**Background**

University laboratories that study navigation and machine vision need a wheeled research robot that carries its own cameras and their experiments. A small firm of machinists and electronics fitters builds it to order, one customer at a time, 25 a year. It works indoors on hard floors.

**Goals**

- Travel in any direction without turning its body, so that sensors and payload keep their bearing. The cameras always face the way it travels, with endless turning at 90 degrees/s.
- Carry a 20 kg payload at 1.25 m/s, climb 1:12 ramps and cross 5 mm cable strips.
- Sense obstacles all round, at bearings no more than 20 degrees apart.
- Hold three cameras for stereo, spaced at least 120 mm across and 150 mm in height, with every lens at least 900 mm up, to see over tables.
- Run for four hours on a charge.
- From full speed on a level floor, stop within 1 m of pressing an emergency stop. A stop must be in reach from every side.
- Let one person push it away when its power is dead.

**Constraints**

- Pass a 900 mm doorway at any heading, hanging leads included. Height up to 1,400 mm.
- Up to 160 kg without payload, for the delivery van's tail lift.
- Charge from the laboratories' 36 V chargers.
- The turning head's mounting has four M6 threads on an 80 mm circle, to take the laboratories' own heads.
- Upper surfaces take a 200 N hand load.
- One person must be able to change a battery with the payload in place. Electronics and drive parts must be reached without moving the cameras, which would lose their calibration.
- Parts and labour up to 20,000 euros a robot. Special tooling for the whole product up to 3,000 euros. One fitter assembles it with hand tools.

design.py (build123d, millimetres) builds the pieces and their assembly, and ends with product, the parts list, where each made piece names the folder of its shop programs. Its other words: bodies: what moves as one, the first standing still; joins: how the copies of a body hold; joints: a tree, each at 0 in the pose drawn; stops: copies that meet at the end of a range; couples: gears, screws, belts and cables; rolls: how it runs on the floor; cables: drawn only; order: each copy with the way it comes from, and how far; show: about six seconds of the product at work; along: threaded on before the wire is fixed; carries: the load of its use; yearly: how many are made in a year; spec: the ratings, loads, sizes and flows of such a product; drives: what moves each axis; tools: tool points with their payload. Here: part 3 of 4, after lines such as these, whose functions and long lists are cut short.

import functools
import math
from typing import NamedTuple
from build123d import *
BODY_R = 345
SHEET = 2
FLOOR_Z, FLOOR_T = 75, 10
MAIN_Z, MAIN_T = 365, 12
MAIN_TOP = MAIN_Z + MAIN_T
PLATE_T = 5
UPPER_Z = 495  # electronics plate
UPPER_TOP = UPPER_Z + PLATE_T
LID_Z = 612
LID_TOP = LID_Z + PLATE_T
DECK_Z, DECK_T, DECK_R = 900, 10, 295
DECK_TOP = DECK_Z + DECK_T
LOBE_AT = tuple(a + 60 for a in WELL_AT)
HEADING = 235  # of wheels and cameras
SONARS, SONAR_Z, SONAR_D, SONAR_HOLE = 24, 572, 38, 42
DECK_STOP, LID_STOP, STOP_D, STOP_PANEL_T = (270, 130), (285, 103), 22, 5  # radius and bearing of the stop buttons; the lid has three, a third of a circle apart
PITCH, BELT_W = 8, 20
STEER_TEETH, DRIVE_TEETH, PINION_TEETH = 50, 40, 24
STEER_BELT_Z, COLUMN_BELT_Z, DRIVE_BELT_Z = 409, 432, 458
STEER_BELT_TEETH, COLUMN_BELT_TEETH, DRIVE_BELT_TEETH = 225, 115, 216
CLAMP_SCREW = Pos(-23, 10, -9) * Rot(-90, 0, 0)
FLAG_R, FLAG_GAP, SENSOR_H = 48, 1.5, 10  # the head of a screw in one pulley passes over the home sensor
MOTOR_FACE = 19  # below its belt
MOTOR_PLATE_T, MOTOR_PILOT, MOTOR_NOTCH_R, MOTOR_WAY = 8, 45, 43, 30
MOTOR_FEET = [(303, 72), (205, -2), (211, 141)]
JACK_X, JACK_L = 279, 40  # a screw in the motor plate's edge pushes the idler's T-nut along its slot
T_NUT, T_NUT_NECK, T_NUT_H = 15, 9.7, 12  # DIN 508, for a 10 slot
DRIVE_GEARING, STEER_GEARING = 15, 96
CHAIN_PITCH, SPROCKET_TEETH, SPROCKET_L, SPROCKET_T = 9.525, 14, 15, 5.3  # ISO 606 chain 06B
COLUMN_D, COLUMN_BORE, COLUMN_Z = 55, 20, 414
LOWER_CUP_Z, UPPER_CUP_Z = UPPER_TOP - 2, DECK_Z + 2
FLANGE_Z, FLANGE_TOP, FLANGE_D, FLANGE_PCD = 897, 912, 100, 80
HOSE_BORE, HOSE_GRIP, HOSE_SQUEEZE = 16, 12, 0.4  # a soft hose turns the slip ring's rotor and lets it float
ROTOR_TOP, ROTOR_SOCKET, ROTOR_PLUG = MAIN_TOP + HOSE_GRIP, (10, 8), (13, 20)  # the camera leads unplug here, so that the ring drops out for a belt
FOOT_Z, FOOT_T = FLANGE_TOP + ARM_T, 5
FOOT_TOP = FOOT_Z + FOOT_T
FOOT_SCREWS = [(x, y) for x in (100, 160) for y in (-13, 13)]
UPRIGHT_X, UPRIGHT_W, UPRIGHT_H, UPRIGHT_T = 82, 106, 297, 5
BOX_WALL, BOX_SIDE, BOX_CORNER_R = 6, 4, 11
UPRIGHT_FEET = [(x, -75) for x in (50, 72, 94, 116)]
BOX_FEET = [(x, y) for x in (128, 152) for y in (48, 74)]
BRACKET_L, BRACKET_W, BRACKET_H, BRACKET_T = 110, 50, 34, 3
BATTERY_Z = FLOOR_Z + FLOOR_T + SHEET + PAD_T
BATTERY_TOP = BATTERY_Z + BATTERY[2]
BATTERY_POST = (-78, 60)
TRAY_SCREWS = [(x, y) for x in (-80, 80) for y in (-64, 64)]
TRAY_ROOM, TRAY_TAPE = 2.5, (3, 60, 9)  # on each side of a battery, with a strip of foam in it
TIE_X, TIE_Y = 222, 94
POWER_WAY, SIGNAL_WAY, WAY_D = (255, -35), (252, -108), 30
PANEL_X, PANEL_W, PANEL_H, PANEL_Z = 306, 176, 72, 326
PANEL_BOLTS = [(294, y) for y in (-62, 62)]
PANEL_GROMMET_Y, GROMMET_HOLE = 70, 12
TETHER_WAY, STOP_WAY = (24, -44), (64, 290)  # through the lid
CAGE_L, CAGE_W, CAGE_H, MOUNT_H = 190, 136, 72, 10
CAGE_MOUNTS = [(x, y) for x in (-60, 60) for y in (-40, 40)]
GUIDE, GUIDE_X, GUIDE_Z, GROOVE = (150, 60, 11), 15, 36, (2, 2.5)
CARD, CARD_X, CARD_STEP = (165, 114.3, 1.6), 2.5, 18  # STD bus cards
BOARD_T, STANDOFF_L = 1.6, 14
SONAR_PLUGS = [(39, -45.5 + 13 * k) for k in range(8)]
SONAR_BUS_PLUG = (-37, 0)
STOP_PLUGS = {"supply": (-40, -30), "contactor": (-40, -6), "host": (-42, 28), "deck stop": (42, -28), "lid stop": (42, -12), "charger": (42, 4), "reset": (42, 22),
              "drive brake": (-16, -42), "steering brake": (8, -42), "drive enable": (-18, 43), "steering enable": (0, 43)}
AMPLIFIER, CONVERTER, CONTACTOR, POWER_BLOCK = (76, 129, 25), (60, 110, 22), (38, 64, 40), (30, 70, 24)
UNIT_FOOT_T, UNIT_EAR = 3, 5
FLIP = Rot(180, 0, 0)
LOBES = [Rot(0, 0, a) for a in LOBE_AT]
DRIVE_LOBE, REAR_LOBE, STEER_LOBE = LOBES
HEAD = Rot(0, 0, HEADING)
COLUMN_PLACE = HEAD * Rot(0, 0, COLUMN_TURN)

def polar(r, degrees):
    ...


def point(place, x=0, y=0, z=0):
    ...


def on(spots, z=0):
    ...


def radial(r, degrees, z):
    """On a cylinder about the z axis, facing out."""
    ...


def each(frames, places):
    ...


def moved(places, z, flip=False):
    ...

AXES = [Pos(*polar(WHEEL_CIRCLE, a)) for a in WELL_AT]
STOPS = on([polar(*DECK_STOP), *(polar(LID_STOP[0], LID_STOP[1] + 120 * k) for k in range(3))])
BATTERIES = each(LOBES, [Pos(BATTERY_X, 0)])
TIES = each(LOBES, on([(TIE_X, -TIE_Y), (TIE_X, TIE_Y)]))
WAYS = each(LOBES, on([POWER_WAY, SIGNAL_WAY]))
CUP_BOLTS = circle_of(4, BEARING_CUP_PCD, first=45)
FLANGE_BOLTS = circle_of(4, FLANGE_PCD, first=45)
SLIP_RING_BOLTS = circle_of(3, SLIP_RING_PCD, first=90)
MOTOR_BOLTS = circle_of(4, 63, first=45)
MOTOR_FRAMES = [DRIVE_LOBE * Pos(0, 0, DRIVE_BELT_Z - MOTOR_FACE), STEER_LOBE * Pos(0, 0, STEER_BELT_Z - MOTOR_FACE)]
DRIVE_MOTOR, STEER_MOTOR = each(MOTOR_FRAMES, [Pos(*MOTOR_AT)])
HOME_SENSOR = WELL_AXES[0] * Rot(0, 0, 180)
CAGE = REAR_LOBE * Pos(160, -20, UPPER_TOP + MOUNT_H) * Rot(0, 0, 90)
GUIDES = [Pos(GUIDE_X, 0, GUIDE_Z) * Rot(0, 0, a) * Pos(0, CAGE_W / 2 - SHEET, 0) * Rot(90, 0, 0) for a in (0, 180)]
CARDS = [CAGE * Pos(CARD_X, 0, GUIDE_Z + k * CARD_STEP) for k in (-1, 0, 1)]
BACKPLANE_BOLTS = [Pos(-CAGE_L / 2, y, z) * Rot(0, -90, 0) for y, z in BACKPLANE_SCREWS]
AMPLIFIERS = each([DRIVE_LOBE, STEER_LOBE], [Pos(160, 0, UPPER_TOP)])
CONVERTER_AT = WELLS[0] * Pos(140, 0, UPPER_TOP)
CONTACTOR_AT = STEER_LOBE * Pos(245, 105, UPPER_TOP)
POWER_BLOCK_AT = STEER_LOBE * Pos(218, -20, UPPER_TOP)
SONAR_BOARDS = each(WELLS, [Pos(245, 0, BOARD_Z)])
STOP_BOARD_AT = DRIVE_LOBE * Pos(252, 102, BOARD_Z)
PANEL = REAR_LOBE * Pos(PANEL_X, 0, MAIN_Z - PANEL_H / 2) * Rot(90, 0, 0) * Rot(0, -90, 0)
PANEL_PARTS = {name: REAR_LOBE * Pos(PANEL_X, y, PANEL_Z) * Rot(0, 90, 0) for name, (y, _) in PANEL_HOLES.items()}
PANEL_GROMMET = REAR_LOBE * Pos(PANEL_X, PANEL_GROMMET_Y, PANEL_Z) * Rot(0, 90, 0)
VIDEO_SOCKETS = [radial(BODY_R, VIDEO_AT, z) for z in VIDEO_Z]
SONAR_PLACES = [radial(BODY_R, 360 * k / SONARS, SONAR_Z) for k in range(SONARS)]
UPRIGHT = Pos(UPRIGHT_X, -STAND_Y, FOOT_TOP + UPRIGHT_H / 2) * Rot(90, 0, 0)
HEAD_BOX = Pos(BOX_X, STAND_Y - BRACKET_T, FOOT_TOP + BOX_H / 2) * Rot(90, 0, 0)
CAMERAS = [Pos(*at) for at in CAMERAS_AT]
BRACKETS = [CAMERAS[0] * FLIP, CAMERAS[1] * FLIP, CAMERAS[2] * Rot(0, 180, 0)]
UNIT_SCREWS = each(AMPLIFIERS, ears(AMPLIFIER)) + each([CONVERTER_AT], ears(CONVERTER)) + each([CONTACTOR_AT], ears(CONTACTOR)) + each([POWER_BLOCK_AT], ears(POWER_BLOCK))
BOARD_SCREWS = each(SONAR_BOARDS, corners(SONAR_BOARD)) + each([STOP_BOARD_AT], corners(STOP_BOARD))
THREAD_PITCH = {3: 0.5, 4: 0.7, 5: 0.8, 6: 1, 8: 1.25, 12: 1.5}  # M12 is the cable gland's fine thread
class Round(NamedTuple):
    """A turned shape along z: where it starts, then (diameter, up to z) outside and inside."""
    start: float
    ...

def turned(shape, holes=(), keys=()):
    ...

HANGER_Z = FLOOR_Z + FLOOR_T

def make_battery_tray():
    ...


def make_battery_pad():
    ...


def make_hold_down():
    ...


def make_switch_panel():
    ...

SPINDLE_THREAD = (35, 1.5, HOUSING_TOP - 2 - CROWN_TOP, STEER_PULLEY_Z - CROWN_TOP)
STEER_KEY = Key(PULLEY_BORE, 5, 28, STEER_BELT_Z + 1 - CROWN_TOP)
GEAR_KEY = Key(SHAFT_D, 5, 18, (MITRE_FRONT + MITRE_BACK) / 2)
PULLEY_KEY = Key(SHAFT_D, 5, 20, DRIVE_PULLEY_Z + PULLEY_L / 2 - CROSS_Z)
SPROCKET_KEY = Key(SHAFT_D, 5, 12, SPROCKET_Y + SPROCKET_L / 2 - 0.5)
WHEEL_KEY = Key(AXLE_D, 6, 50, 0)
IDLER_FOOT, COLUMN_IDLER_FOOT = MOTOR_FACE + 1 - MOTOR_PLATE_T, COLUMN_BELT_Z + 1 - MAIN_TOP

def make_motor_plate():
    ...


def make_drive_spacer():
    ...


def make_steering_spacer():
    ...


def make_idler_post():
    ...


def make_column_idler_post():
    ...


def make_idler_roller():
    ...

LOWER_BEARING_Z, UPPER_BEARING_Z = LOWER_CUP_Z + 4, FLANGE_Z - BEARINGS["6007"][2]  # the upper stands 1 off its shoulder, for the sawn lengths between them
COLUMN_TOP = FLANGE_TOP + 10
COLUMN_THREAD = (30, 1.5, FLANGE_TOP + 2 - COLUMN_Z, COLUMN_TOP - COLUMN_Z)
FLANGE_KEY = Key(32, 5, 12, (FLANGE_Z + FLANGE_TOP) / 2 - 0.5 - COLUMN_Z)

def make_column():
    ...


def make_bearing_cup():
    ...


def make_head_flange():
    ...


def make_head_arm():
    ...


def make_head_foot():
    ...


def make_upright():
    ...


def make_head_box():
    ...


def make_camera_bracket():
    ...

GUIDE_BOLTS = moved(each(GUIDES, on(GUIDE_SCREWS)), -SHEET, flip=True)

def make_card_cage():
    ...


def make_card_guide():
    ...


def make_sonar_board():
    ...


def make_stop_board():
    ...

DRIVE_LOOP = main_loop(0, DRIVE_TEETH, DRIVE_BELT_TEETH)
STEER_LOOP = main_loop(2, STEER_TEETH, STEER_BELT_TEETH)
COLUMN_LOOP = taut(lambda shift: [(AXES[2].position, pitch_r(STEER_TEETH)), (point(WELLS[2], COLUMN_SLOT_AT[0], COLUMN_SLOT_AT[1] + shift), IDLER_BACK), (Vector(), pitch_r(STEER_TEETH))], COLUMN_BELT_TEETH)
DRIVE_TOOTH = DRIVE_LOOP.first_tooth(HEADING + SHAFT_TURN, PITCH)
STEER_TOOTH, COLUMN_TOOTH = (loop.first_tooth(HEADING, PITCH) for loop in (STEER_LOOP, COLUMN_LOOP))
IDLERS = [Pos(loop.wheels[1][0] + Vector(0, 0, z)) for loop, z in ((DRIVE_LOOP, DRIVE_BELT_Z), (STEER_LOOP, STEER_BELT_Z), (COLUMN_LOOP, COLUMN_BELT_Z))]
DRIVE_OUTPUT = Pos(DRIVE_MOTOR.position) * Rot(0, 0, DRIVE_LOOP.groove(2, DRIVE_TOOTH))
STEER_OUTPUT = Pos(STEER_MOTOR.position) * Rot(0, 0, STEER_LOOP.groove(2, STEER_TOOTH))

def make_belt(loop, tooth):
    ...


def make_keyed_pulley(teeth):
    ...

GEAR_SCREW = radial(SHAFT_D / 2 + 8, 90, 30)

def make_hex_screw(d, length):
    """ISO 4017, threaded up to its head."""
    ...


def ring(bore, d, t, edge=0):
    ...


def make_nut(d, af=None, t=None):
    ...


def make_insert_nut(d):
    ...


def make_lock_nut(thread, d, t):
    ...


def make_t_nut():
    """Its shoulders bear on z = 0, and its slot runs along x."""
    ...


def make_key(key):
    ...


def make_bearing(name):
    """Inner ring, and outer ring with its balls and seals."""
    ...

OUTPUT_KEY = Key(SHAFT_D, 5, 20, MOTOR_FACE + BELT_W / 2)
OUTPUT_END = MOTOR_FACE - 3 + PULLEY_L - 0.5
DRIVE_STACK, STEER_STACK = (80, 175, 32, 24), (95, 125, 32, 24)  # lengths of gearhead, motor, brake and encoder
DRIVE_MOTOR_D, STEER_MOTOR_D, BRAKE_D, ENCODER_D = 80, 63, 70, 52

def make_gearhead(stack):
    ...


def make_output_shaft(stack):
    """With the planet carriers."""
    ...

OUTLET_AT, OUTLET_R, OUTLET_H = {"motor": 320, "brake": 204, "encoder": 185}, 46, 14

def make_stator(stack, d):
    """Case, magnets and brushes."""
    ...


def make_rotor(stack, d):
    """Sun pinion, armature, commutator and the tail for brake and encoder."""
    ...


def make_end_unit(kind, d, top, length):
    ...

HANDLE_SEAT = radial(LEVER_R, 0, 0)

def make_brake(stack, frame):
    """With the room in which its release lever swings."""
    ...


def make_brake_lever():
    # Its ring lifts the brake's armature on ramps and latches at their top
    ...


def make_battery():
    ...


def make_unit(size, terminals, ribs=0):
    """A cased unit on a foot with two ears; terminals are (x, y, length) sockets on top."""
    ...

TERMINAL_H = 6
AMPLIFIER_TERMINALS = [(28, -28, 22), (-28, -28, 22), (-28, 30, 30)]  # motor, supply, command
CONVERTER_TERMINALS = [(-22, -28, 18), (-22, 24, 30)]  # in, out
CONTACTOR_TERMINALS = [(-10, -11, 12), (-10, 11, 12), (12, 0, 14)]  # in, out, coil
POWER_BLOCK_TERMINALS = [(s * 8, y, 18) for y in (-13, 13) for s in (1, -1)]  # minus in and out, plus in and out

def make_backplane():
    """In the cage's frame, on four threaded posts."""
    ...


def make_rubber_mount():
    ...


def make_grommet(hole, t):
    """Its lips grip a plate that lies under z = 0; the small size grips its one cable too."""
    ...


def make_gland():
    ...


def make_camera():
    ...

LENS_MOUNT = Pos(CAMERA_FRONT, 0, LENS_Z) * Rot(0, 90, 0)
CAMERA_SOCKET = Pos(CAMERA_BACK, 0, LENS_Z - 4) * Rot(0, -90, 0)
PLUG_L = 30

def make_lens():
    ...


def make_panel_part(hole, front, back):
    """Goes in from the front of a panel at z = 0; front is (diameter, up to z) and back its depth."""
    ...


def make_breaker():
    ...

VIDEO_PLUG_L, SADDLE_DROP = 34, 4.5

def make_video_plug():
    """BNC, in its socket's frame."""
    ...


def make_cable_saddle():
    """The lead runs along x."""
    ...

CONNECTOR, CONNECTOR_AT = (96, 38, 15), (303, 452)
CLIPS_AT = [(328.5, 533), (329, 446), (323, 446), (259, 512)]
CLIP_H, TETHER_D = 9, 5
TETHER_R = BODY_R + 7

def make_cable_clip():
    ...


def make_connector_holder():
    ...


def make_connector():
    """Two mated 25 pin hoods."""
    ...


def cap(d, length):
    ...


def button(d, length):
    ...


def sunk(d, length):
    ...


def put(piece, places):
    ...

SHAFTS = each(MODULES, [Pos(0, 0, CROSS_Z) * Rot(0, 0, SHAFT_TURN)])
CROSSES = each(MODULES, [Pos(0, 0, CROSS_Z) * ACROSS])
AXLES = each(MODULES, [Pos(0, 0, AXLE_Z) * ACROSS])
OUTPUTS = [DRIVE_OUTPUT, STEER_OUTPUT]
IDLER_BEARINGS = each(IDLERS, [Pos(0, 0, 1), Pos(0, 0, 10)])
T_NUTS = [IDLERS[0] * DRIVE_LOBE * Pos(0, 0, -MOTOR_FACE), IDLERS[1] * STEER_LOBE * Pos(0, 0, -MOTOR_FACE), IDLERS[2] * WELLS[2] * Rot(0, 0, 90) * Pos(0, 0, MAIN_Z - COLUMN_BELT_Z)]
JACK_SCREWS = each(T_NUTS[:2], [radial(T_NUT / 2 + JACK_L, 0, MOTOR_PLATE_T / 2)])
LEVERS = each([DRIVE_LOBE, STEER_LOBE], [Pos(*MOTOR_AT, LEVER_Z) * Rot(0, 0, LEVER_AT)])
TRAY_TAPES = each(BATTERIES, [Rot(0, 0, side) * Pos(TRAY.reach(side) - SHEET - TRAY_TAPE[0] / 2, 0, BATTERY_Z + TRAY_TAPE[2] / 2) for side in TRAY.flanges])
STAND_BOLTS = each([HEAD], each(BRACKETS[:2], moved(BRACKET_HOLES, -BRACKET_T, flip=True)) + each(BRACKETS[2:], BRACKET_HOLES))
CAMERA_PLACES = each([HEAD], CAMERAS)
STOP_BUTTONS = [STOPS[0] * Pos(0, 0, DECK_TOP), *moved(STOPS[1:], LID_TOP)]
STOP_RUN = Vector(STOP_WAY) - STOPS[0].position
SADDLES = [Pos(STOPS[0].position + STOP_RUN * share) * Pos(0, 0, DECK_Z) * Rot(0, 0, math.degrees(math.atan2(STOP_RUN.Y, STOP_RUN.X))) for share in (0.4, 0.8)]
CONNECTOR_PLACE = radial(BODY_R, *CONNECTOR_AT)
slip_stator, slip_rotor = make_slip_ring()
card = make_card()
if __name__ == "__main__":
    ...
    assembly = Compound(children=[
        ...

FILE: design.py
        *put(make_keyed_pulley(PINION_TEETH), moved(OUTPUTS, MOTOR_FACE)),  # Pinion
        *put(make_key(PULLEY_KEY), each(SHAFTS, [PULLEY_KEY.place]) + each(OUTPUTS, [OUTPUT_KEY.place])),  # Pulley key
        Pos(0, 0, DRIVE_BELT_Z) * make_belt(DRIVE_LOOP, DRIVE_TOOTH),  # Drive belt-1
        Pos(0, 0, STEER_BELT_Z) * make_belt(STEER_LOOP, STEER_TOOTH),  # Steering belt-1
        Pos(0, 0, COLUMN_BELT_Z) * make_belt(COLUMN_LOOP, COLUMN_TOOTH),  # Column belt-1
        *put(make_motor_plate(), MOTOR_FRAMES),  # Motor plate
        *put(make_drive_spacer(), each([DRIVE_LOBE], on(MOTOR_FEET, MAIN_TOP))),  # Drive spacer
        *put(make_steering_spacer(), each([STEER_LOBE], on(MOTOR_FEET, MAIN_TOP))),  # Steering spacer
        *put(cap(8, 80), each(MOTOR_FRAMES[:1], on(MOTOR_FEET, MOTOR_PLATE_T))),  # Drive mount screw
        *put(cap(8, 30), each(MOTOR_FRAMES[1:], on(MOTOR_FEET, MOTOR_PLATE_T))),  # Steering mount screw
        *put(cap(6, 20), each([DRIVE_MOTOR, STEER_MOTOR], moved(MOTOR_BOLTS, MOTOR_PLATE_T))),  # Gearhead screw
        DRIVE_MOTOR * make_gearhead(DRIVE_STACK),  # Drive gearhead-1
        DRIVE_OUTPUT * make_output_shaft(DRIVE_STACK),  # Drive output-1
        DRIVE_MOTOR * make_stator(DRIVE_STACK, DRIVE_MOTOR_D),  # Drive stator-1
        DRIVE_MOTOR * make_rotor(DRIVE_STACK, DRIVE_MOTOR_D),  # Drive rotor-1
        DRIVE_MOTOR * make_brake(DRIVE_STACK, DRIVE_MOTOR),  # Drive brake-1
        LEVERS[0] * make_brake_lever(),  # Drive release-1
        DRIVE_MOTOR * make_end_unit("encoder", ENCODER_D, -sum(DRIVE_STACK[:3]), DRIVE_STACK[3]),  # Drive encoder-1
        STEER_MOTOR * make_gearhead(STEER_STACK),  # Steering gearhead-1
        STEER_OUTPUT * make_output_shaft(STEER_STACK),  # Steering output-1
        STEER_MOTOR * make_stator(STEER_STACK, STEER_MOTOR_D),  # Steering stator-1
        STEER_MOTOR * make_rotor(STEER_STACK, STEER_MOTOR_D),  # Steering rotor-1
        STEER_MOTOR * make_brake(STEER_STACK, STEER_MOTOR),  # Steering brake-1
        LEVERS[1] * make_brake_lever(),  # Steering release-1
        STEER_MOTOR * make_end_unit("encoder", ENCODER_D, -sum(STEER_STACK[:3]), STEER_STACK[3]),  # Steering encoder-1
        *put(turned(Round(-10, [(6, 12), (14, 24)])), each(LEVERS, [HANDLE_SEAT])),  # Release handle
        *put(make_idler_roller(), moved(IDLERS, BELT_W, flip=True)),  # Idler roller
        *put(make_bearing("6002")[0], IDLER_BEARINGS),  # Idler bearing inner
        *put(make_bearing("6002")[1], IDLER_BEARINGS),  # Idler bearing outer
        *put(make_idler_post(), moved(IDLERS[:2], 1 - IDLER_FOOT)),  # Idler post
        IDLERS[2] * Pos(0, 0, 1 - COLUMN_IDLER_FOOT) * make_column_idler_post(),  # Column idler post-1
        *put(ring(8.4, 21, 4), moved(IDLERS, 19)),  # Idler washer
        *put(cap(8, 45), moved(IDLERS[:2], 23)),  # Idler screw
        IDLERS[2] * Pos(0, 0, 23) * cap(8, 100),  # Column idler screw-1
        *put(make_t_nut(), T_NUTS),  # Idler nut
        *put(make_hex_screw(4, JACK_L), JACK_SCREWS),  # Jack screw

        COLUMN_PLACE * Pos(0, 0, COLUMN_Z) * make_column(),  # Column-1
        *put(make_bearing_cup(), [Pos(0, 0, LOWER_CUP_Z), Pos(0, 0, UPPER_CUP_Z) * FLIP]),  # Bearing cup
        *put(cap(6, 16), moved(CUP_BOLTS, UPPER_Z, flip=True)),  # Lower cup screw
        *put(sunk(6, 20), moved(CUP_BOLTS, DECK_TOP)),  # Upper cup screw
        *put(make_bearing("6007")[0], [Pos(0, 0, LOWER_BEARING_Z), Pos(0, 0, UPPER_BEARING_Z)]),  # Column bearing inner
        *put(make_bearing("6007")[1], [Pos(0, 0, LOWER_BEARING_Z), Pos(0, 0, UPPER_BEARING_Z)]),  # Column bearing outer
        Pos(0, 0, MAIN_Z) * slip_stator,  # Slip ring stator-1
        Pos(0, 0, MAIN_Z) * slip_rotor,  # Slip ring rotor-1
        *put(cap(4, 12), moved(SLIP_RING_BOLTS, MAIN_Z - 3, flip=True)),  # Slip ring screw
        Pos(0, 0, ROTOR_TOP) * turned(Round(-ROTOR_SOCKET[1], [(ROTOR_SOCKET[0], 0), ROTOR_PLUG])),  # Rotor plug-1
        Pos(0, 0, MAIN_TOP + 1) * ring(HOSE_BORE, COLUMN_BORE + HOSE_SQUEEZE, COLUMN_Z + HOSE_GRIP - MAIN_TOP - 1),  # Rotor hose-1
        COLUMN_PLACE * Pos(0, 0, FLANGE_Z) * make_head_flange(),  # Head flange-1
        COLUMN_PLACE * Pos(0, 0, COLUMN_Z) * FLANGE_KEY.place * make_key(FLANGE_KEY),  # Flange key-1
        HEAD * Pos(0, 0, FLANGE_TOP) * make_lock_nut(30, 45, 9),  # Column nut-1
        Pos(0, 0, COLUMN_TOP) * turned(Round(-8, [(COLUMN_BORE + 0.4, 0), (COLUMN_BORE + 4, 1.5)], [(15, 1.5)], 0.3)),  # Column bush-1
        HEAD * Pos(0, 0, FLANGE_TOP) * make_head_arm(),  # Head arm-1
        *put(button(6, 16), each([HEAD], moved(FLANGE_BOLTS, FOOT_Z))),  # Arm screw
        HEAD * Pos(0, 0, FOOT_Z) * make_head_foot(),  # Head foot-1
        *put(button(6, 12), each([HEAD], on(FOOT_SCREWS, FOOT_TOP))),  # Foot screw
        HEAD * UPRIGHT * make_upright(),  # Upright-1
        HEAD * HEAD_BOX * make_head_box(),  # Head box-1
        *put(button(6, 20), moved(each([HEAD], on(UPRIGHT_FEET + BOX_FEET)), FOOT_Z, flip=True)),  # Stand screw
        *put(make_insert_nut(6), each([HEAD], on(UPRIGHT_FEET, FOOT_TOP + UPRIGHT_T) + on(BOX_FEET, FOOT_TOP + BOX_WALL))),  # Stand nut
        *put(make_camera_bracket(), each([HEAD], BRACKETS)),  # Camera bracket
        *put(button(5, 16), STAND_BOLTS),  # Bracket screw
        *put(make_insert_nut(5), moved(STAND_BOLTS[:4], -BRACKET_T - UPRIGHT_T, flip=True) + moved(STAND_BOLTS[4:], -BRACKET_T - BOX_WALL, flip=True)),  # Bracket nut
        *put(make_camera(), CAMERA_PLACES),  # Camera
        *put(make_lens(), each(CAMERA_PLACES, [LENS_MOUNT])),  # Lens
        *put(turned(Round(-8, [(10, 0), (15, 20), (9, PLUG_L)])), each(CAMERA_PLACES, [CAMERA_SOCKET])),  # Camera plug
        *put(button(6.35, 9.5), moved(CAMERA_PLACES, -BRACKET_T, flip=True)),  # Tripod screw

        *put(make_battery_tray(), moved(BATTERIES, HANGER_Z)),  # Battery tray
        *put(button(5, 12), each(BATTERIES, on(TRAY_SCREWS, HANGER_Z + SHEET))),  # Tray screw
        *put(make_battery_pad(), moved(BATTERIES, HANGER_Z + SHEET)),  # Battery pad
        *put(Box(*TRAY_TAPE), TRAY_TAPES),  # Tray tape
        *put(make_battery(), moved(BATTERIES, BATTERY_Z)),  # Battery
        *put(turned(Round(-200, [(6, 0)])), moved(TIES, FLOOR_Z + 200)),  # Tie rod
        *put(make_hold_down(), each(LOBES, [Pos(TIE_X, 0, BATTERY_TOP)])),  # Hold-down
        *put(make_insert_nut(6), moved(TIES, BATTERY_TOP + SHEET)),  # Tie nut
        *put(make_nut(6), moved(TIES, HANGER_Z)),  # Tie jam nut
        PANEL * make_switch_panel(),  # Switch panel-1
        *put(cap(5, 25), each([REAR_LOBE], on(PANEL_BOLTS, MAIN_TOP))),  # Panel screw
        *put(make_insert_nut(5), moved(each([REAR_LOBE], on(PANEL_BOLTS)), MAIN_Z - SHEET, flip=True)),  # Panel screw nut
        *put(make_panel_part(STOP_D, [(30, 6), (22, 14), (40, 24), (34, 27)], 42), STOP_BUTTONS),  # Stop button
        *put(ring(STOP_D, 29, 5, 0.3), moved(STOP_BUTTONS, -STOP_PANEL_T - 5)),  # Stop button nut
        *put(make_cable_saddle(), SADDLES),  # Cable saddle
        PANEL_PARTS["breaker"] * make_breaker(),  # Breaker-1
        PANEL_PARTS["reset"] * make_panel_part(12, [(16, 3), (10, 8)], 24),  # Reset button-1
        *put(make_panel_part(12, [(16, 3), (10, 16)], 18), [PANEL_PARTS["video"], *VIDEO_SOCKETS]),  # Video socket
        VIDEO_SOCKETS[0] * make_video_plug(),  # Video plug-1
        PANEL_PARTS["host"] * make_panel_part(12, [(16, 3), (12, 12)], 18),  # Host socket-1
        *put(make_nut(12, 14, 3), [PANEL_PARTS["breaker"]] + moved([PANEL_PARTS[name] for name in ("reset", "video", "host")], -SHEET - 3) + moved(VIDEO_SOCKETS, -SHEET - 3.1)),  # Switch nut
        PANEL_PARTS["charge"] * make_panel_part(20, [(26, 3), (22, 12)], 24),  # Charging socket-1
        PANEL_PARTS["charge"] * Pos(0, 0, -SHEET - 4) * ring(20, 26, 4, 0.3),  # Socket nut-1
        *put(make_grommet(WAY_D, MAIN_T), moved(WAYS, MAIN_TOP)),  # Main grommet
        *put(make_grommet(WAY_D, PLATE_T), moved(WAYS, UPPER_TOP)),  # Upper grommet
        *put(make_grommet(GROMMET_HOLE, PLATE_T), on([TETHER_WAY, STOP_WAY], LID_TOP)),  # Lid grommet
        PANEL_GROMMET * make_grommet(GROMMET_HOLE, SHEET),  # Panel grommet-1
        Pos(0, 0, HANGER_Z) * make_gland(),  # Tether gland-1

        *put(make_unit(AMPLIFIER, AMPLIFIER_TERMINALS, 7), AMPLIFIERS),  # Servo amplifier
        CONVERTER_AT * make_unit(CONVERTER, CONVERTER_TERMINALS, 5),  # Converter-1
        CONTACTOR_AT * make_unit(CONTACTOR, CONTACTOR_TERMINALS),  # Contactor-1
        POWER_BLOCK_AT * make_unit(POWER_BLOCK, POWER_BLOCK_TERMINALS),  # Power block-1
        *put(cap(4, 8), moved(UNIT_SCREWS, UNIT_FOOT_T)),  # Unit screw
        *put(make_sonar_board(), SONAR_BOARDS),  # Sonar board
        STOP_BOARD_AT * make_stop_board(),  # Stop board-1
        *put(ring(3, 4.2, STANDOFF_L), moved(BOARD_SCREWS, -STANDOFF_L)),  # Standoff
        *put(button(3, 8), moved(BOARD_SCREWS, BOARD_T)),  # Board screw
        *put(make_rubber_mount(), each([CAGE], on(CAGE_MOUNTS, -MOUNT_H))),  # Rubber mount
        CAGE * make_card_cage(),  # Card cage-1
        *put(button(4, 8), each([CAGE], on(CAGE_MOUNTS, SHEET))),  # Cage screw
        *put(make_card_guide(), each([CAGE], GUIDES)),  # Card guide
        *put(button(4, 12), each([CAGE], GUIDE_BOLTS)),  # Guide screw
        CAGE * make_backplane(),  # Backplane-1
        *put(button(3, 8), each([CAGE], BACKPLANE_BOLTS)),  # Backplane screw
        CARDS[0] * card,  # Motion card-1
        CARDS[1] * card,  # Processor card-1
        CARDS[2] * card,  # Frame grabber-1
        *put(make_cable_clip(), [radial(BODY_R, *at) for at in CLIPS_AT]),  # Cable clip
        CONNECTOR_PLACE * make_connector_holder(),  # Connector holder-1
        CONNECTOR_PLACE * Pos(0, 0, 2) * make_connector(),  # Tether connector-1
    ])

# ================================================================ leads
def lead(d, finish, *way, body="frame", loose=False):
    """A cable along straight runs, with each corner bent as widely as its place allows."""
    way = [Vector(p) for p in way]
    runs = [b - a for a, b in zip(way, way[1:])]
    bends = [0, *(math.tan(math.radians(a.get_angle(b)) / 2) for a, b in zip(runs, runs[1:])), 0]
    room = [run.length / max(bends[k] + bends[k + 1], 1e-6) for k, run in enumerate(runs)]
    through = [(way[0], runs[0])]
    for k in range(1, len(runs)):
        back = bends[k] * min(room[k - 1], room[k], 300 if loose else 5 * d)
        for at, run in ((way[k] - runs[k - 1].normalized() * back, runs[k - 1]), (way[k] + runs[k].normalized() * back, runs[k])):
            if (at - through[-1][0]).length > 3 and (at - way[-1]).length > 3:
                through.append((at, run))
    through.append((way[-1], runs[-1]))
    return {"d": d, "finish": finish, "through": [[body, [round(v, 1) for v in at], [round(v, 3) for v in run.normalized()]] for at, run in through]}


def at_height(z, *spots):
    return [Vector(Vector(p).X, Vector(p).Y, z) for p in spots]


def hop(a, b, z, *via):
    """Upright from a, level at height z, and upright to b."""
    return [a, *at_height(z, a, *via, b), b]


def terminal(frame, size, socket_at, pole=0):
    return point(frame, socket_at[0], socket_at[1] + 5 * pole, size[2] + TERMINAL_H)


def passage(lobe, way, turn_by, off=8):
    """A place in one of the grommets that lead up to the electronics."""
    return point(lobe * Pos(*way), *polar(off, turn_by))


def from_card(k, y, out, z):
    header = CARDS[k] * Pos(CARD[0] / 2, y, 5)
    return [header.position, point(header, out), *at_height(z, point(CAGE, CAGE_L / 2 + out - 10, 110))]


def down_to(end, z, *via):
    return [*at_height(z, *via, end), end]


def motor_outlet(frame, stack, kind, pole=0):
    z = {"motor": 20 - sum(stack[:2]), "brake": -sum(stack[:2]) - stack[2] / 2, "encoder": -sum(stack[:3]) - stack[3] / 2}[kind]
    return point(frame * Rot(0, 0, OUTLET_AT[kind]), OUTLET_R, 2.5 * pole, z + OUTLET_H / 2)


def up_from(start, z, way):
    """From below the main plate to the foot of a passage."""
    return [start, *at_height(z, start, way)]


def post(k, pole):
    return point(BATTERIES[k], BATTERY_POST[0], pole * BATTERY_POST[1], BATTERY_TOP)


def behind(name, depth, down=0, aside=0):
    return [point(PANEL_PARTS[name], down, aside, -depth), point(PANEL_PARTS[name], down, aside, -depth - 30)]


def stop_plug(name, aside=0):
    return point(STOP_BOARD_AT * Pos(0, aside), *STOP_PLUGS[name], BOARD_T)


def outside(*spots):
    return [Vector(*polar(r, a), z) for r, a, z in spots]


RED, BLACK, GREY, PALE = "red plastic", "black plastic", "grey plastic", "white plastic"
FRONT, FRONT_RIGHT, REAR_RIGHT, BEHIND_POST = (-90, -90), (70, -100), (150, 262), (70, 295)  # the harness passes round column, cage and posts
BLOCK = [functools.partial(terminal, POWER_BLOCK_AT, POWER_BLOCK, at) for at in POWER_BLOCK_TERMINALS]
SWITCHED = [functools.partial(terminal, CONTACTOR_AT, CONTACTOR, at) for at in CONTACTOR_TERMINALS]
CONVERTED = [functools.partial(terminal, CONVERTER_AT, CONVERTER, at) for at in CONVERTER_TERMINALS]


def power_leads():
    plus_way, minus_way = passage(STEER_LOBE, POWER_WAY, 225), passage(STEER_LOBE, POWER_WAY, 315)
    leads = [lead(5, RED, *hop(post(k, 1), post((k + 1) % 3, -1), 295, polar(95, LOBE_AT[k] + 60))) for k in (2, 0)]
    leads += [
        lead(5, RED, post(1, 1), *at_height(PANEL_Z - 10, post(1, 1)), *behind("breaker", 42, 10)[::-1]),
        lead(5, RED, *behind("breaker", 42, -10), *at_height(PANEL_Z + 10, polar(110, 95), polar(80, 150), point(STEER_LOBE, 150, -40), plus_way), *down_to(BLOCK[2](), 575, plus_way)),
        lead(5, BLACK, *up_from(post(2, -1), 305, minus_way), *down_to(BLOCK[0](), 560, minus_way)),
        lead(4, RED, *behind("charge", 24, 4), *at_height(PANEL_Z - 10, point(PANEL_PARTS["charge"], 0, 0, -85), point(PANEL_PARTS["breaker"], 0, 5, -85)), behind("breaker", 42, 10, 5)[0]),
        lead(4, BLACK, *behind("charge", 24, -4), *down_to(post(2, -1) + Vector(4, 0), PANEL_Z + 4, polar(120, 105), polar(95, 150))),
        lead(2.5, RED, *hop(BLOCK[3](0), stop_plug("contactor", 6), 602, FRONT)),
        lead(2.5, RED, *hop(SWITCHED[1](), stop_plug("contactor", 3), 599)),
        lead(5, RED, *hop(BLOCK[3](1), SWITCHED[0](), 580)),
        lead(3, RED, *hop(BLOCK[3](-1), CONVERTED[0](1), 560)),
        lead(3, BLACK, *hop(BLOCK[1](-1), CONVERTED[0](-1), 555)),
    ]
    for k, (amplifier, motor, stack, lobe) in enumerate(zip(AMPLIFIERS, (DRIVE_MOTOR, STEER_MOTOR), (DRIVE_STACK, STEER_STACK), (DRIVE_LOBE, STEER_LOBE))):
        supply = functools.partial(terminal, amplifier, AMPLIFIER, AMPLIFIER_TERMINALS[1])
        leads += [lead(4, RED, *hop(SWITCHED[1](k - 0.5), supply(1), 585 + 5 * k)), lead(4, BLACK, *hop(BLOCK[1](k), supply(-1), 566 + 5 * k))]
        for pole, finish in ((1, RED), (-1, BLACK)):
            way = passage(lobe, POWER_WAY, 90 - 45 * pole)
            leads.append(lead(4, finish, *up_from(motor_outlet(motor, stack, "motor", pole), 320, way), *down_to(terminal(amplifier, AMPLIFIER, AMPLIFIER_TERMINALS[0], pole), 553, way)))
    backplane = point(CAGE, SHEET - CAGE_L / 2 + 12, 0, GUIDE_Z + CARD_STEP + 4.5)
    return leads + [lead(6, GREY, *hop(CONVERTED[1](-1), backplane, 600, FRONT_RIGHT)), lead(4, GREY, *hop(CONVERTED[1](1), stop_plug("supply"), 560))]


def signal_leads():
    drive_way, brake_way, home_way = (passage(DRIVE_LOBE, SIGNAL_WAY, a) for a in (90, 330, 210))
    steer_way, steer_brake_way, camera_way = passage(STEER_LOBE, SIGNAL_WAY, 90), passage(STEER_LOBE, SIGNAL_WAY, 270), passage(REAR_LOBE, SIGNAL_WAY, 270)
    charger_way, reset_way = passage(REAR_LOBE, POWER_WAY, 215), passage(REAR_LOBE, SIGNAL_WAY, 150)
    command = [terminal(amplifier, AMPLIFIER, AMPLIFIER_TERMINALS[2]) for amplifier in AMPLIFIERS]
    enable = [terminal(amplifier, AMPLIFIER, AMPLIFIER_TERMINALS[2], 2) for amplifier in AMPLIFIERS]
    under_deck = [STOPS[0].position + STOP_RUN.normalized() * s for s in (10, 35, 70)]
    bus = [point(place, *SONAR_BUS_PLUG, BOARD_T) for place in SONAR_BOARDS]
    home = [point(HOME_SENSOR, x, y, MAIN_TOP + 5) for x, y in ((81, 0), (105, 0), (100, -110))]
    leads = [
        lead(4, GREY, *from_card(0, 40, 25, 550), *down_to(command[0], 550, FRONT, FRONT_RIGHT)),
        lead(4, GREY, *from_card(0, 20, 31, 555), *down_to(command[1], 555)),
        lead(4, GREY, *from_card(0, 0, 37, 575), *at_height(575, FRONT, drive_way), *up_from(motor_outlet(DRIVE_MOTOR, DRIVE_STACK, "encoder"), 300, drive_way)[::-1]),
        lead(4, GREY, *from_card(0, -20, 43, 560), *at_height(560, steer_way), *up_from(motor_outlet(STEER_MOTOR, STEER_STACK, "encoder"), 300, steer_way)[::-1]),
        lead(3, GREY, *from_card(0, -40, 49, 580), *at_height(580, FRONT, home_way), *at_height(MAIN_TOP + 5, home_way), *home[::-1]),
        lead(4, GREY, *up_from(motor_outlet(DRIVE_MOTOR, DRIVE_STACK, "brake"), 310, brake_way), *down_to(stop_plug("drive brake"), 565, brake_way, point(DRIVE_LOBE, 295, -70))),
        lead(4, GREY, *up_from(motor_outlet(STEER_MOTOR, STEER_STACK, "brake"), 310, steer_brake_way), *down_to(stop_plug("steering brake"), 592, steer_brake_way, FRONT, FRONT_RIGHT)),
        lead(5, GREY, *hop(SWITCHED[2](), stop_plug("contactor", -3), 595)),
        lead(3, GREY, *hop(enable[0], stop_plug("drive enable"), 546)),
        lead(3, GREY, *hop(enable[1], stop_plug("steering enable"), 546, FRONT_RIGHT)),
        lead(4, BLACK, *at_height(DECK_Z - 20, *under_deck[:2]), *at_height(DECK_Z - SADDLE_DROP, under_deck[2], STOP_WAY), *down_to(stop_plug("deck stop"), 580, STOP_WAY, REAR_RIGHT)),
        lead(4, GREY, *down_to(stop_plug("lid stop"), 590, point(STOPS[1], 10), BEHIND_POST, REAR_RIGHT)),
        lead(3, GREY, *at_height(LID_Z - 8, point(STOPS[1], 0, -10), (-205, -90), point(STOPS[2], 0, 10))),  # from button to button, so that these two rise with the lid
        lead(3, GREY, *at_height(LID_Z - 8, point(STOPS[2], 10), point(STOPS[3], -10))),
        lead(3, GREY, *behind("charge", 24, 0, -6), *at_height(PANEL_Z, charger_way), *down_to(stop_plug("charger"), 555, charger_way, BEHIND_POST, REAR_RIGHT)),
        lead(3, GREY, *behind("reset", 24), *at_height(PANEL_Z, reset_way + Vector(2, 0)), *down_to(stop_plug("reset"), 548, reset_way + Vector(2, 0), REAR_RIGHT)),
        lead(4, GREY, *from_card(1, 20, 31, 586), *down_to(stop_plug("host"), 586, FRONT, FRONT_RIGHT)),
        lead(5, GREY, *from_card(1, 0, 37, 570), *down_to(bus[0], 570, FRONT)),
        lead(5, GREY, *from_card(1, -20, 43, 564), *down_to(bus[1], 564, FRONT, FRONT_RIGHT)),
        lead(5, GREY, *from_card(1, -40, 70, 0)[:2], *down_to(bus[2], point(CARDS[1]).Z + 5)),
        lead(6, BLACK, *from_card(2, 20, 30, 0)[:2], *at_height(598, (-100, 185), camera_way), *down_to(Vector(0, 0, MAIN_Z - 40), 292, camera_way, (55, 205))),
    ]
    for k, socket_at in enumerate(VIDEO_SOCKETS):
        drop, start = point(socket_at, 0, 0, 6 * k - 48), from_card(2, -20 * k, 60, 0)[:2]
        leads.append(lead(3, BLACK, *start, *at_height(start[0].Z, drop), drop, point(socket_at, 0, 0, -18)))
    for k in range(SONARS):  # each has a loop of slack for the raised drum
        board_at = SONAR_BOARDS[(k + 10) // 8 % 3] * Pos(*SONAR_PLUGS[(k + 10) % 8], BOARD_T)
        plug, loop = board_at.position, point(board_at, -45)
        leads.append(lead(2.5, BLACK, plug, *at_height(LID_Z - 6, plug, loop), *at_height(SONAR_Z, loop), point(SONAR_PLACES[k], 0, 0, -33), point(SONAR_PLACES[k], 0, 0, -12)))
    return leads


def outer_leads():
    lying = LID_TOP + TETHER_D / 2 + 0.5
    ends = [[point(CONNECTOR_PLACE, 0, s * y, 2 + CONNECTOR[2] / 2) for y in (CONNECTOR[0] / 2, CONNECTOR[0] / 2 + 18)] for s in (1, -1)]
    r = TETHER_R
    leads = [
        lead(TETHER_D, PALE, *from_card(1, 40, 25, 558), *at_height(558, (-70, -70), TETHER_WAY), *at_height(LID_TOP + 26, TETHER_WAY, (45, -68)),
             *at_height(lying, (89, -117), (165, -178), (172, -118), (55, -30), (75, 15), (125, 30), (170, -25), (233, -91), polar(300, 336)),
             *outside((335, 335, lying + 8), (370, 335, lying + 8), (r + 3, 335, 570), (r, 328.5, 552), (r, 328.5, 500), (r + 14, 335, 470), (r + 2, 333, 446), (r, 326, 446), (r + 2, 320, 446)), *ends[0][::-1], loose=True),
        lead(TETHER_D, PALE, *ends[1], *outside((r + 2, 286, 440), (r + 1, 278, 465), (r + 1, 270, 495), (r, 263, 512), (r + 1, 255, 512), (r + 2, 251, 480), (r + 2, 250.5, 420), (r + 2, 255, 374),
                                               (r + 4, 265, 372), (r + 4, 276, 372), (r + 6, 282.7, 325), (r + 12, 283, 180), (r + 12, 286, 112), (r + 8, 293, 66), (r, 303, 60), (r - 12, 314, 60), (200, 325, 55)),
             (60, -45, 55), (0, 0, 38), (0, 0, 68), (0, 0, 110), (0, 0, 130), *at_height(PANEL_Z - 42, (0, 0), point(REAR_LOBE, 120, -53)), *at_height(PANEL_Z, point(REAR_LOBE, 200, -53)), behind("host", 18)[0], loose=True),
        lead(5, BLACK, *[point(VIDEO_SOCKETS[0], 0, 0, VIDEO_PLUG_L + out) for out in (0, 18)], *outside((402, 212, 385), (392, 210, 310), (362, 205, 215), (358, 194, 170), (372, 170, 215), (372, 150, 270), (372, 125, 305)),
             *[point(PANEL_GROMMET, 0, 0, z) for z in (80, -48)], *behind("video", 18)[::-1], loose=True),
    ]
    for k, (camera, sway) in enumerate(zip(CAMERAS, ((-32, -50, 1130), (-20, -45, 1000), (-48, 70, 985)))):
        plug, bore = camera * CAMERA_SOCKET, polar(4.5, (200, 320, 80)[k])
        way = [point(plug, 0, 0, PLUG_L), point(plug, 0, 0, PLUG_L + 26), Vector(sway), *at_height(COLUMN_TOP + 45, bore), *at_height(ROTOR_TOP + ROTOR_PLUG[1], bore)]
        leads.append(lead(5, GREY, *[point(HEAD, *p) for p in way], body="column", loose=True))
    return leads


# ================================================================ product
def made(name, material, finish, **more):
    return {name: {"folder": name.lower().replace(" ", "_").replace("-", "_"), "material": material, "finish": finish, **more}}


def bought(what, *names, **more):
    return {name: {"bought": what, **more} for name in names}


def thread(male, d, pitch, a, b):
    return {"male": male, "d": d, "pitch": pitch, "from": list(a), "to": list(b)}


def tapped_at(places, d, depth, pitch=None):
    return [thread(False, d, pitch or THREAD_PITCH[d], place.position, point(place, 0, 0, -depth)) for place in places]


def axial(male, d, pitch, a, b):
    return [thread(male, d, pitch, (0, 0, a), (0, 0, b))]


def no(name, *numbers):
    return [f"{name}-{n}" for n in numbers]


def batch(name, k, count=None):
    """The k-th set of count copies, or the first k copies."""
    return no(name, *(range(1, k + 1) if count is None else range(k * count + 1, (k + 1) * count + 1)))


def both(bearing, *numbers):
    return no(bearing + " inner", *numbers) + no(bearing + " outer", *numbers)


def flat_way(degrees):
    return [round(v, 5) for v in (*polar(1, degrees), 0)]


def facing(place, way=1):
    return [round(way * v, 5) for v in point(place, 0, 0, 1) - place.position]


def step(copies, way=(0, 0, 1), travel=40):
    return {"put": [copies] if isinstance(copies, str) else copies, "from": list(way), "travel": travel}


def one_by_one(name, places, travel, way=1, first=1):
    return [step(f"{name}-{first + k}", facing(place, way), travel) for k, place in enumerate(places)]


def group(name, first, *steps):
    return {"group": name, "steps": [{"put": [first] if isinstance(first, str) else first}, *steps]}


UP, DOWN, NEAR, FAR = (0, 0, 1), (0, 0, -1), flat_way(HEADING + 90), flat_way(HEADING - 90)
PLATE, BENT, SHAFTING, FREE_CUTTING = "aluminium 6061-T6", "aluminium 5052-H32", "steel C45", "free-cutting steel 11SMnPb30"
ANODISED, POWDER, BRIGHT, BLACKENED, PALE_PAINT = "#202022 anodised aluminium", "#1a1a1c paint", "aluminium", "blackened steel", "#f0efe8 paint"
RELEASE = "and a latching release lever with its switch"
DRIVE_UNIT = f"servo gearmotor 36 V 300 W 3000 rpm, planetary gearbox {DRIVE_GEARING}:1, spring brake 1 N m with a 12 V 7 W coil {RELEASE}, encoder 500 lines"
STEER_UNIT = f"servo gearmotor 36 V 100 W 3000 rpm, planetary gearbox {STEER_GEARING}:1, spring brake 0.3 N m with a 12 V 4 W coil {RELEASE}, encoder 500 lines"
CLAMP_THREADS = [thread(False, 5, 0.8, point(CLAMP_SCREW, 0, 0, -11), point(CLAMP_SCREW, 0, 0, -26))] + tapped_at([Pos(0, FLAG_R, -2) * FLIP], 5, 10)
PIECES = {}
for entry in [
    made("Floor plate", PLATE, ANODISED, threads=tapped_at(moved(TIES, FLOOR_T), 6, FLOOR_T)),
    *[made(name, PLATE, ANODISED) for name in ("Main plate", "Lid", "Deck", "Post", "Spindle housing", "Crown", "Fork leg", "Chain cover", "Wheel hub", "Head flange", "Head arm", "Bearing cup")],
    *[made(name, PLATE, BRIGHT) for name in ("Hanger", "Spacer", "Pillar", "Upper plate", "Motor plate", "Drive spacer", "Steering spacer", "Idler roller")],
    made("Column", PLATE, "#5c5c60 anodised aluminium", threads=axial(True, *COLUMN_THREAD)),
    *[made(name, PLATE, PALE_PAINT) for name in ("Head foot", "Head box")],
    *[made(name, BENT, POWDER) for name in ("Skirt", "Rear skirt", "Well liner", "Valance", "Drum", "Switch panel")],
    *[made(name, BENT, PALE_PAINT) for name in ("Upright", "Camera bracket")],
    *[made(name, BENT, BRIGHT) for name in ("Card cage", "Rating plate", "Pull tab")],
    *[made(name, "mild steel S235", POWDER) for name in ("Battery tray", "Hold-down")],
    *[made(name, SHAFTING, BLACKENED) for name in ("Inner shaft", "Cross shaft", "Axle")],
    made("Spindle", SHAFTING, BLACKENED, threads=axial(True, *SPINDLE_THREAD)),
    *[made(name, FREE_CUTTING, "zinc steel") for name in ("Idler post", "Column idler post")], made("End washer", FREE_CUTTING, BLACKENED),
    made("Tyre", "rubber NR", "black rubber"), made("Battery pad", "rubber EPDM", "black rubber"), made("Cover gasket", "rubber NBR", "black rubber"),
    *[made(name, "acetal (POM)", PALE) for name in ("Card guide", "Chain shoe")], made("Pillar pad", "felt", "black felt"),
    made("Sonar board", "FR4", "green plastic"), made("Stop board", "FR4", "green plastic"),

    bought("ISO4762 M8x25", "Hanger screw", "Housing screw", "Post screw"), bought("ISO4762 M8x30", "Steering mount screw"),
    bought("ISO4762 M8x45", "Idler screw"), bought("ISO4762 M8x80", "Drive mount screw"), bought("ISO4762 M8x100", "Column idler screw"),
    bought("ISO4762 M6x16", "Upper plate screw", "Lower cup screw"), bought("ISO4762 M6x20", "Leg screw", "Gearhead screw", finish=BLACKENED), bought("ISO4762 M6x25", "Spacer screw"),
    bought("ISO4762 M5x25", "Clamp screw", "Home flag screw", "Panel screw"), bought("ISO4762 M4x12", "Slip ring screw"), bought("ISO4762 M4x8", "Unit screw"),
    bought("ISO4017 M6x20", "Spindle screw", finish=BLACKENED), bought("ISO4017 M4x40", "Jack screw"),
    bought("ISO7380 M5x12", "Liner screw", "Skirt screw", finish=BLACKENED), bought("ISO7380 M5x12", "Valance screw", "Drum screw", "Tray screw"), bought("ISO7380 M5x16", "Bracket screw"), bought("ISO7380 M5x35", "Cover screw", finish=BLACKENED),
    bought("ISO7380 M6x16", "End screw", "Arm screw"), bought("ISO7380 M6x20", "Stand screw"), bought("ISO7380 M6x12", "Foot screw"), bought("ISO7380 M4x20", "Sensor screw"),
    bought("ISO7380 M4x12", "Guide screw"), bought("ISO7380 M4x8", "Cage screw"), bought("ISO7380 M3x8", "Board screw", "Backplane screw"),
    bought("ISO10642 M6x16", "Lid screw", finish=BLACKENED), bought("ISO10642 M6x20", "Upper cup screw", finish=BLACKENED), bought("ISO10642 M8x25", "Deck screw", finish=BLACKENED),
    bought("ISO4026 M5x8", "Gear screw"), bought("ISO4026 M6x30", "Shoe screw", finish=BLACKENED), bought("ISO2338 6x20", "Leg dowel"), bought("ISO2338 3x10", "Bar dowel"), bought("ROD M6x200", "Tie rod"), bought("STANDOFF M3x14", "Standoff"),
    bought("CLINCH M6", "Payload nut", finish=BLACKENED), bought("ISO4035 M6", "Shoe nut", finish=BLACKENED), bought("ISO4032 M6", "Tie jam nut"), bought("ISO4032 M5", "Home flag nut"),
    bought("ISO7040 M6", "Stand nut", "Tie nut"), bought("ISO7040 M5", "Bracket nut", "Panel screw nut"),
    bought("DIN 508 T-nut M8 for a 10 slot", "Idler nut", material="steel", finish=BLACKENED, threads=axial(False, 8, 1.25, T_NUT_H / 2, -T_NUT_H / 2)),
    bought("DIN 464 knurled screw M5 x 10", "Rest screw", material="steel", finish=BLACKENED, threads=axial(True, 5, 0.8, 0, -10)),
    bought("screw-in handle M6 with a 14 knob", "Release handle", material="steel", finish=BLACKENED, threads=axial(True, 6, 1, 0, -10)),
    bought("DIN 7349 washer 8.4 x 21 x 4", "Idler washer", material="steel", finish="zinc steel"), bought("DIN 988 shim 15 x 21 x 2", "Shim", material="steel", finish="steel"),
    bought("tripod screw 1/4-20 x 3/8", "Tripod screw", material="steel", finish="steel", threads=axial(True, 6.35, 1.27, 0, -9.5)),
    bought("lock nut KMK 7, M35x1.5, with its own locking screw", "Spindle nut", material="steel", finish="steel", threads=axial(False, 35, 1.5, 0, 11)),
    bought("lock nut KMK 6, M30x1.5, with its own locking screw", "Column nut", material="steel", finish="steel", threads=axial(False, 30, 1.5, 0, 9)),
    *[bought(f"DIN 6885 A key {key.width} x {key.width} x {key.length}", name, material="steel", finish="steel")
      for name, key in (("Gear key", GEAR_KEY), ("Pulley key", PULLEY_KEY), ("Sprocket key", SPROCKET_KEY), ("Wheel key", WHEEL_KEY), ("Steering key", STEER_KEY), ("Flange key", FLANGE_KEY))],
    bought("BEARING 6002", "Shaft bearing inner", "Shaft bearing outer", "Idler bearing inner", "Idler bearing outer"), bought("BEARING 6902", "Top bearing inner", "Top bearing outer"),
    bought("BEARING 6004", "Axle bearing inner", "Axle bearing outer"), bought("sealed ball bearing 35 x 62 x 14", "Column bearing inner", "Column bearing outer", material="steel", finish="steel", grams=78),
    bought("tapered roller bearing 32007, 35 x 62 x 18", "Spindle bearing cone", "Spindle bearing cup", material="steel", finish="steel", grams=112),
    bought("radial lip seal 42 x 62 x 7 NBR", "Lip seal", material="rubber NBR", finish="black rubber"),
    bought("hardened mitre gear, module 2, 20 teeth, keyed bore 15", "Mitre gear", material="steel", finish="steel", threads=tapped_at([GEAR_SCREW * Pos(0, 0, 1.5)], 5, 9.5)),
    bought(f"sprocket 06B, {SPROCKET_TEETH} teeth, keyed bore 15, hub finished to 24 x 15", "Sprocket", material="steel", finish="steel"), bought("roller chain 06B, 42 links", "Chain", material="steel", finish=BLACKENED, grams=162),
    bought("flanged timing pulley 50-8M-20, clamp hub, bore 32, keyway in line with a groove", "Steering pulley", material="aluminium", finish=BRIGHT, threads=CLAMP_THREADS),
    bought("timing pulley 50-8M for two 20 belts, three flanges, clamp hub, bore 32, keyway in line with a groove", "Twin pulley", material="aluminium", finish=BRIGHT, threads=CLAMP_THREADS),
    bought("flanged timing pulley 40-8M-20, keyed bore 15", "Drive pulley", material="aluminium", finish=BRIGHT), bought("flanged timing pulley 24-8M-20, keyed bore 15", "Pinion", material="steel", finish="steel"),
    *[bought(f"high-power timing belt {teeth * PITCH}-8M-20, for a pull of 1100 N", name, material="rubber CR", finish="black rubber") for name, teeth in (("Drive belt", DRIVE_BELT_TEETH), ("Steering belt", STEER_BELT_TEETH), ("Column belt", COLUMN_BELT_TEETH))],
    *[bought(unit, f"{axis} {part}", material="steel", finish=finish, grams=grams, **more) for axis, unit, masses in (("Drive", DRIVE_UNIT, (1500, 700, 2800, 1200)), ("Steering", STEER_UNIT, (1600, 800, 1200, 500)))
      for (part, finish, more), grams in zip((("gearhead", BRIGHT, {"threads": tapped_at(MOTOR_BOLTS, 6, 14)}), ("output", "steel", {"threads": tapped_at([Pos(0, 0, OUTPUT_END)], 6, 16)}), ("stator", POWDER, {}), ("rotor", "copper", {})), masses)],
    bought(DRIVE_UNIT, "Drive brake", material="steel", finish="steel", grams=450), bought(STEER_UNIT, "Steering brake", material="steel", finish="steel", grams=350),
    *[bought(unit, name, material="steel", finish=BLACKENED, threads=tapped_at([HANDLE_SEAT], 6, 13)) for unit, name in ((DRIVE_UNIT, "Drive release"), (STEER_UNIT, "Steering release"))],
    bought(DRIVE_UNIT, "Drive encoder", finish=BLACK, grams=60), bought(STEER_UNIT, "Steering encoder", finish=BLACK, grams=60),
    bought("slip ring, 12 ways 2 A, with a socket on its rotor", "Slip ring stator", "Slip ring rotor", finish=BLACK, grams=40), bought("keyed 12 pin push-pull plug", "Rotor plug", finish="steel", grams=12),
    bought("silicone hose 16 x 20, 48 long", "Rotor hose", material="silicone", finish="black rubber"), bought("inductive proximity sensor 12 V, range 4 mm", "Home sensor", finish="orange plastic", grams=20),
    bought("sealed lead battery 12 V 38 Ah", "Battery", finish=GREY, grams=12000), bought("self-adhesive foam tape 3 x 9, 60 long", "Tray tape", material="foam", finish="black rubber"),
    bought("latching emergency stop button 22 mm, 1 NC 6 A", "Stop button", finish=RED, grams=45, threads=axial(True, 22, 1, 0, -10)),
    bought("panel nut M22x1", "Stop button nut", finish=BLACK, grams=3, threads=axial(False, 22, 1, 0, 5)),
    bought("push-pull circuit breaker and main switch 30 A 50 V DC", "Breaker", finish=BLACK, grams=50, threads=axial(True, 12, 1, -SHEET, 8)),
    bought("push button 12 mm, 1 NO 1 A", "Reset button", finish="green plastic", grams=8, threads=axial(True, 12, 1, 0, -10)),
    bought("BNC panel socket 75 ohm", "Video socket", finish="steel", grams=12, threads=axial(True, 12, 1, 0, -10)), bought("BNC plug 75 ohm", "Video plug", finish="#58585a paint", grams=12),
    bought("M12 panel socket, 8 ways", "Host socket", finish="steel", grams=14, threads=axial(True, 12, 1, 0, -10)),
    bought("panel nut M12x1", "Switch nut", material="brass", finish="steel", threads=axial(False, 12, 1, 0, 3)),
    bought("keyed charging socket, 2 poles 10 A, fused, with a contact that the plug opens", "Charging socket", finish=BLACK, grams=20, threads=axial(True, 20, 1, 0, -10)),
    bought("panel nut M20x1", "Socket nut", finish=BLACK, grams=2, threads=axial(False, 20, 1, 0, 4)),
    *[bought(f"rubber grommet for a {hole} hole in {t} plate", f"{name} grommet", material="rubber", finish="black rubber")
      for name, hole, t in (("Main", WAY_D, MAIN_T), ("Upper", WAY_D, PLATE_T), ("Lid", GROMMET_HOLE, PLATE_T), ("Panel", GROMMET_HOLE, SHEET))],
    bought("rubber end bush for a 20 tube bore", "Column bush", material="rubber", finish="black rubber"), bought("GLAND M12", "Tether gland"),
    bought("PWM servo amplifier 20 to 60 V, 12.5 A, 25 A peak, with an isolated enable input", "Servo amplifier", finish="#30487a paint", grams=290), bought("DC converter 36 V to 5 V 8 A, +12 V 4 A and -12 V 1 A, 100 W, off under 31.5 V", "Converter", finish=BRIGHT, grams=280),
    bought("DC contactor 48 V 50 A, coil 12 V, with mirror contacts 1 NC and 1 NO", "Contactor", finish=BLACK, grams=190), bought("distribution block, 2 poles 60 A, with a 5 A fused outlet", "Power block", finish=GREY, grams=80),
    bought("rubber mount 15 x 10, M4 stud and thread", "Rubber mount", finish="black rubber", grams=7, threads=axial(True, 4, 0.7, 0, -PLATE_T) + tapped_at([Pos(0, 0, MOUNT_H)], 4, 7)),
    bought("STD bus backplane, 3 slots", "Backplane", finish="green plastic", grams=90, threads=tapped_at(moved(BACKPLANE_BOLTS, -SHEET), 3, 6 + BOARD_T)),
    bought("STD bus processor card 5 V", "Processor card", finish="green plastic", grams=170), bought("STD bus two-axis motion card 5 V", "Motion card", finish="green plastic", grams=160),
    bought("STD bus frame grabber 5 V, 3 inputs with loop-through outputs", "Frame grabber", finish="green plastic", grams=170),
    bought("electrostatic ultrasonic transducer 50 kHz, 38 mm", "Transducer", finish="stainless steel", grams=8), bought("rubber mounting sleeve for a 38 mm transducer", "Sonar sleeve", material="rubber", finish="black rubber"),
    bought("monochrome CCD camera 12 V, C mount", "Camera", finish="#38383a paint", grams=200, threads=tapped_at([FLIP], 6.35, 8, 1.27) + tapped_at([LENS_MOUNT], 25.4, 5, 0.794)),
    bought("C mount lens 12.5 mm", "Lens", finish=POWDER, grams=120, threads=axial(True, 25.4, 0.794, 0, -4)), bought("keyed 12 pin camera plug", "Camera plug", finish="#58585a paint", grams=18),
    bought("self-adhesive cable clip", "Cable clip", material="ABS", finish=PALE), bought("self-adhesive connector clip", "Connector holder", material="ABS", finish=PALE),
    bought("self-adhesive cable saddle 19 x 19", "Cable saddle", material="PA6", finish=BLACK), bought("25 pin D plug and socket in hoods", "Tether connector", finish=PALE, grams=60),
]:
    PIECES.update(entry)

BODIES, JOINS, JOINTS, ENDS, COUPLES = {"frame": []}, [], [], [], []


def hinge(name, parent, at, axis, copies, **more):
    BODIES[name] = copies
    JOINTS.append({"name": name, "type": "hinge", "on": parent, "moves": name, "at": [round(v, 3) for v in at], "axis": list(axis), **more})


def join(kind, firsts, seconds):
    JOINS.extend([a, b, kind] for a, b in zip(firsts, seconds if len(seconds) > 1 else seconds * len(firsts)))


def belted(follows, drive, wheels, belt, crossed=False):
    COUPLES.append({"follows": follows, "drive": drive, "between": wheels, "belt": belt, **({"crossed": True} if crossed else {})})


STEER_PULLEY_COPIES = ["Steering pulley-1", "Steering pulley-2", "Twin pulley-1"]
for k, n in enumerate((1, 2, 3)):
    steer, shaft, cross, wheel = f"steer {n}", f"shaft {n}", f"cross {n}", f"wheel {n}"
    hinge(steer, "frame", AXES[k].position, UP, [
        f"Spindle-{n}", f"Spindle nut-{n}", f"Crown-{n}", f"Chain-{n}", f"Cover gasket-{n}", f"Chain cover-{n}", f"Top bearing outer-{n}", f"Clamp screw-{n}", f"Steering key-{n}", STEER_PULLEY_COPIES[k],
        *batch("Chain shoe", k, 2), *batch("Shoe screw", k, 2), *batch("Shoe nut", k, 2),
        *batch("Spindle bearing cone", k, 2), *batch("Spindle screw", k, 4), *batch("Fork leg", k, 2), *batch("Leg screw", k, 8), *batch("Leg dowel", k, 4), *batch("Cover screw", k, 2),
        *no("Shaft bearing outer", n, n + 3, n + 6), *no("Axle bearing outer", n, n + 3), *["Home flag screw-1", "Home flag nut-1"] * (k == 0)])
    hinge(shaft, steer, AXES[k].position, UP, [
        *[f"{name}-{n}" for name in ("Inner shaft", "Mitre gear", "Gear key", "Gear screw", "Shaft bearing inner", "Top bearing inner", "Drive pulley", "Pulley key")],
        *no("Shim", n, n + 9), f"End washer-{n + 9}", f"End screw-{n + 9}"])
    hinge(cross, steer, CROSSES[k].position, NEAR, [
        f"Cross shaft-{n}", *[f"{name}-{n + 3}" for name in ("Mitre gear", "Gear key", "Gear screw", "Sprocket", "Sprocket key", "End washer", "End screw")],
        *no("Shim", n + 3, n + 6), *no("Shaft bearing inner", n + 3, n + 6), f"End washer-{n + 14}", f"End screw-{n + 14}"])
    hinge(wheel, steer, AXLES[k].position, NEAR, [
        *[f"{name}-{n}" for name in ("Axle", "Wheel hub", "Tyre", "Wheel key", "Sprocket", "Sprocket key")], *no("Axle bearing inner", n, n + 3), *no("End washer", n, n + 6), *no("End screw", n, n + 6)])
    sprockets, gears = no("Sprocket", n, n + 3), no("Mitre gear", n, n + 3)
    if k == 0:
        belted(cross, wheel, sprockets[::-1], "Chain-1")
        COUPLES.append({"follows": shaft, "drive": cross, "ratio": 1, "between": gears})
    else:
        belted(steer, "steer 1", [STEER_PULLEY_COPIES[k], STEER_PULLEY_COPIES[0]], "Steering belt-1")
        belted(shaft, "shaft 1", no("Drive pulley", n, 1), "Drive belt-1")
        COUPLES.append({"follows": cross, "drive": shaft, "ratio": 1, "between": gears[::-1]})
        belted(wheel, cross, sprockets, f"Chain-{n}")
    join("clamp", [STEER_PULLEY_COPIES[k]], [f"Spindle-{n}"])
    join("overmould", [f"Tyre-{n}"], [f"Wheel hub-{n}"])
    join("press", batch("Leg dowel", k, 4), [f"Crown-{n}"])
    join("press", batch("Spindle bearing cup", k, 2) + [f"Lip seal-{n}"], [f"Spindle housing-{n}"])
    join("press", [f"Shaft bearing outer-{n}", f"Top bearing outer-{n}"], [f"Spindle-{n}"])
    join("press", no("Shaft bearing outer", n + 3, n + 6), batch("Fork leg", k, 2))

hinge("column", "frame", (0, 0, 0), UP, [
    *[f"{name}-1" for name in ("Column", "Slip ring rotor", "Rotor plug", "Rotor hose", "Head flange", "Flange key", "Column nut", "Column bush", "Head arm", "Head foot", "Upright", "Head box")], "Steering pulley-3", "Clamp screw-4", "Steering key-4",
    *[copy for name, count in (("Column bearing inner", 2), ("Arm screw", 4), ("Foot screw", 4), ("Stand screw", 8), ("Stand nut", 8), ("Camera bracket", 3), ("Bracket screw", 6), ("Bracket nut", 6),
                               ("Camera", 3), ("Lens", 3), ("Camera plug", 3), ("Tripod screw", 3)) for copy in batch(name, count)]])
belted("column", "steer 3", ["Steering pulley-3", "Twin pulley-1"], "Column belt-1")
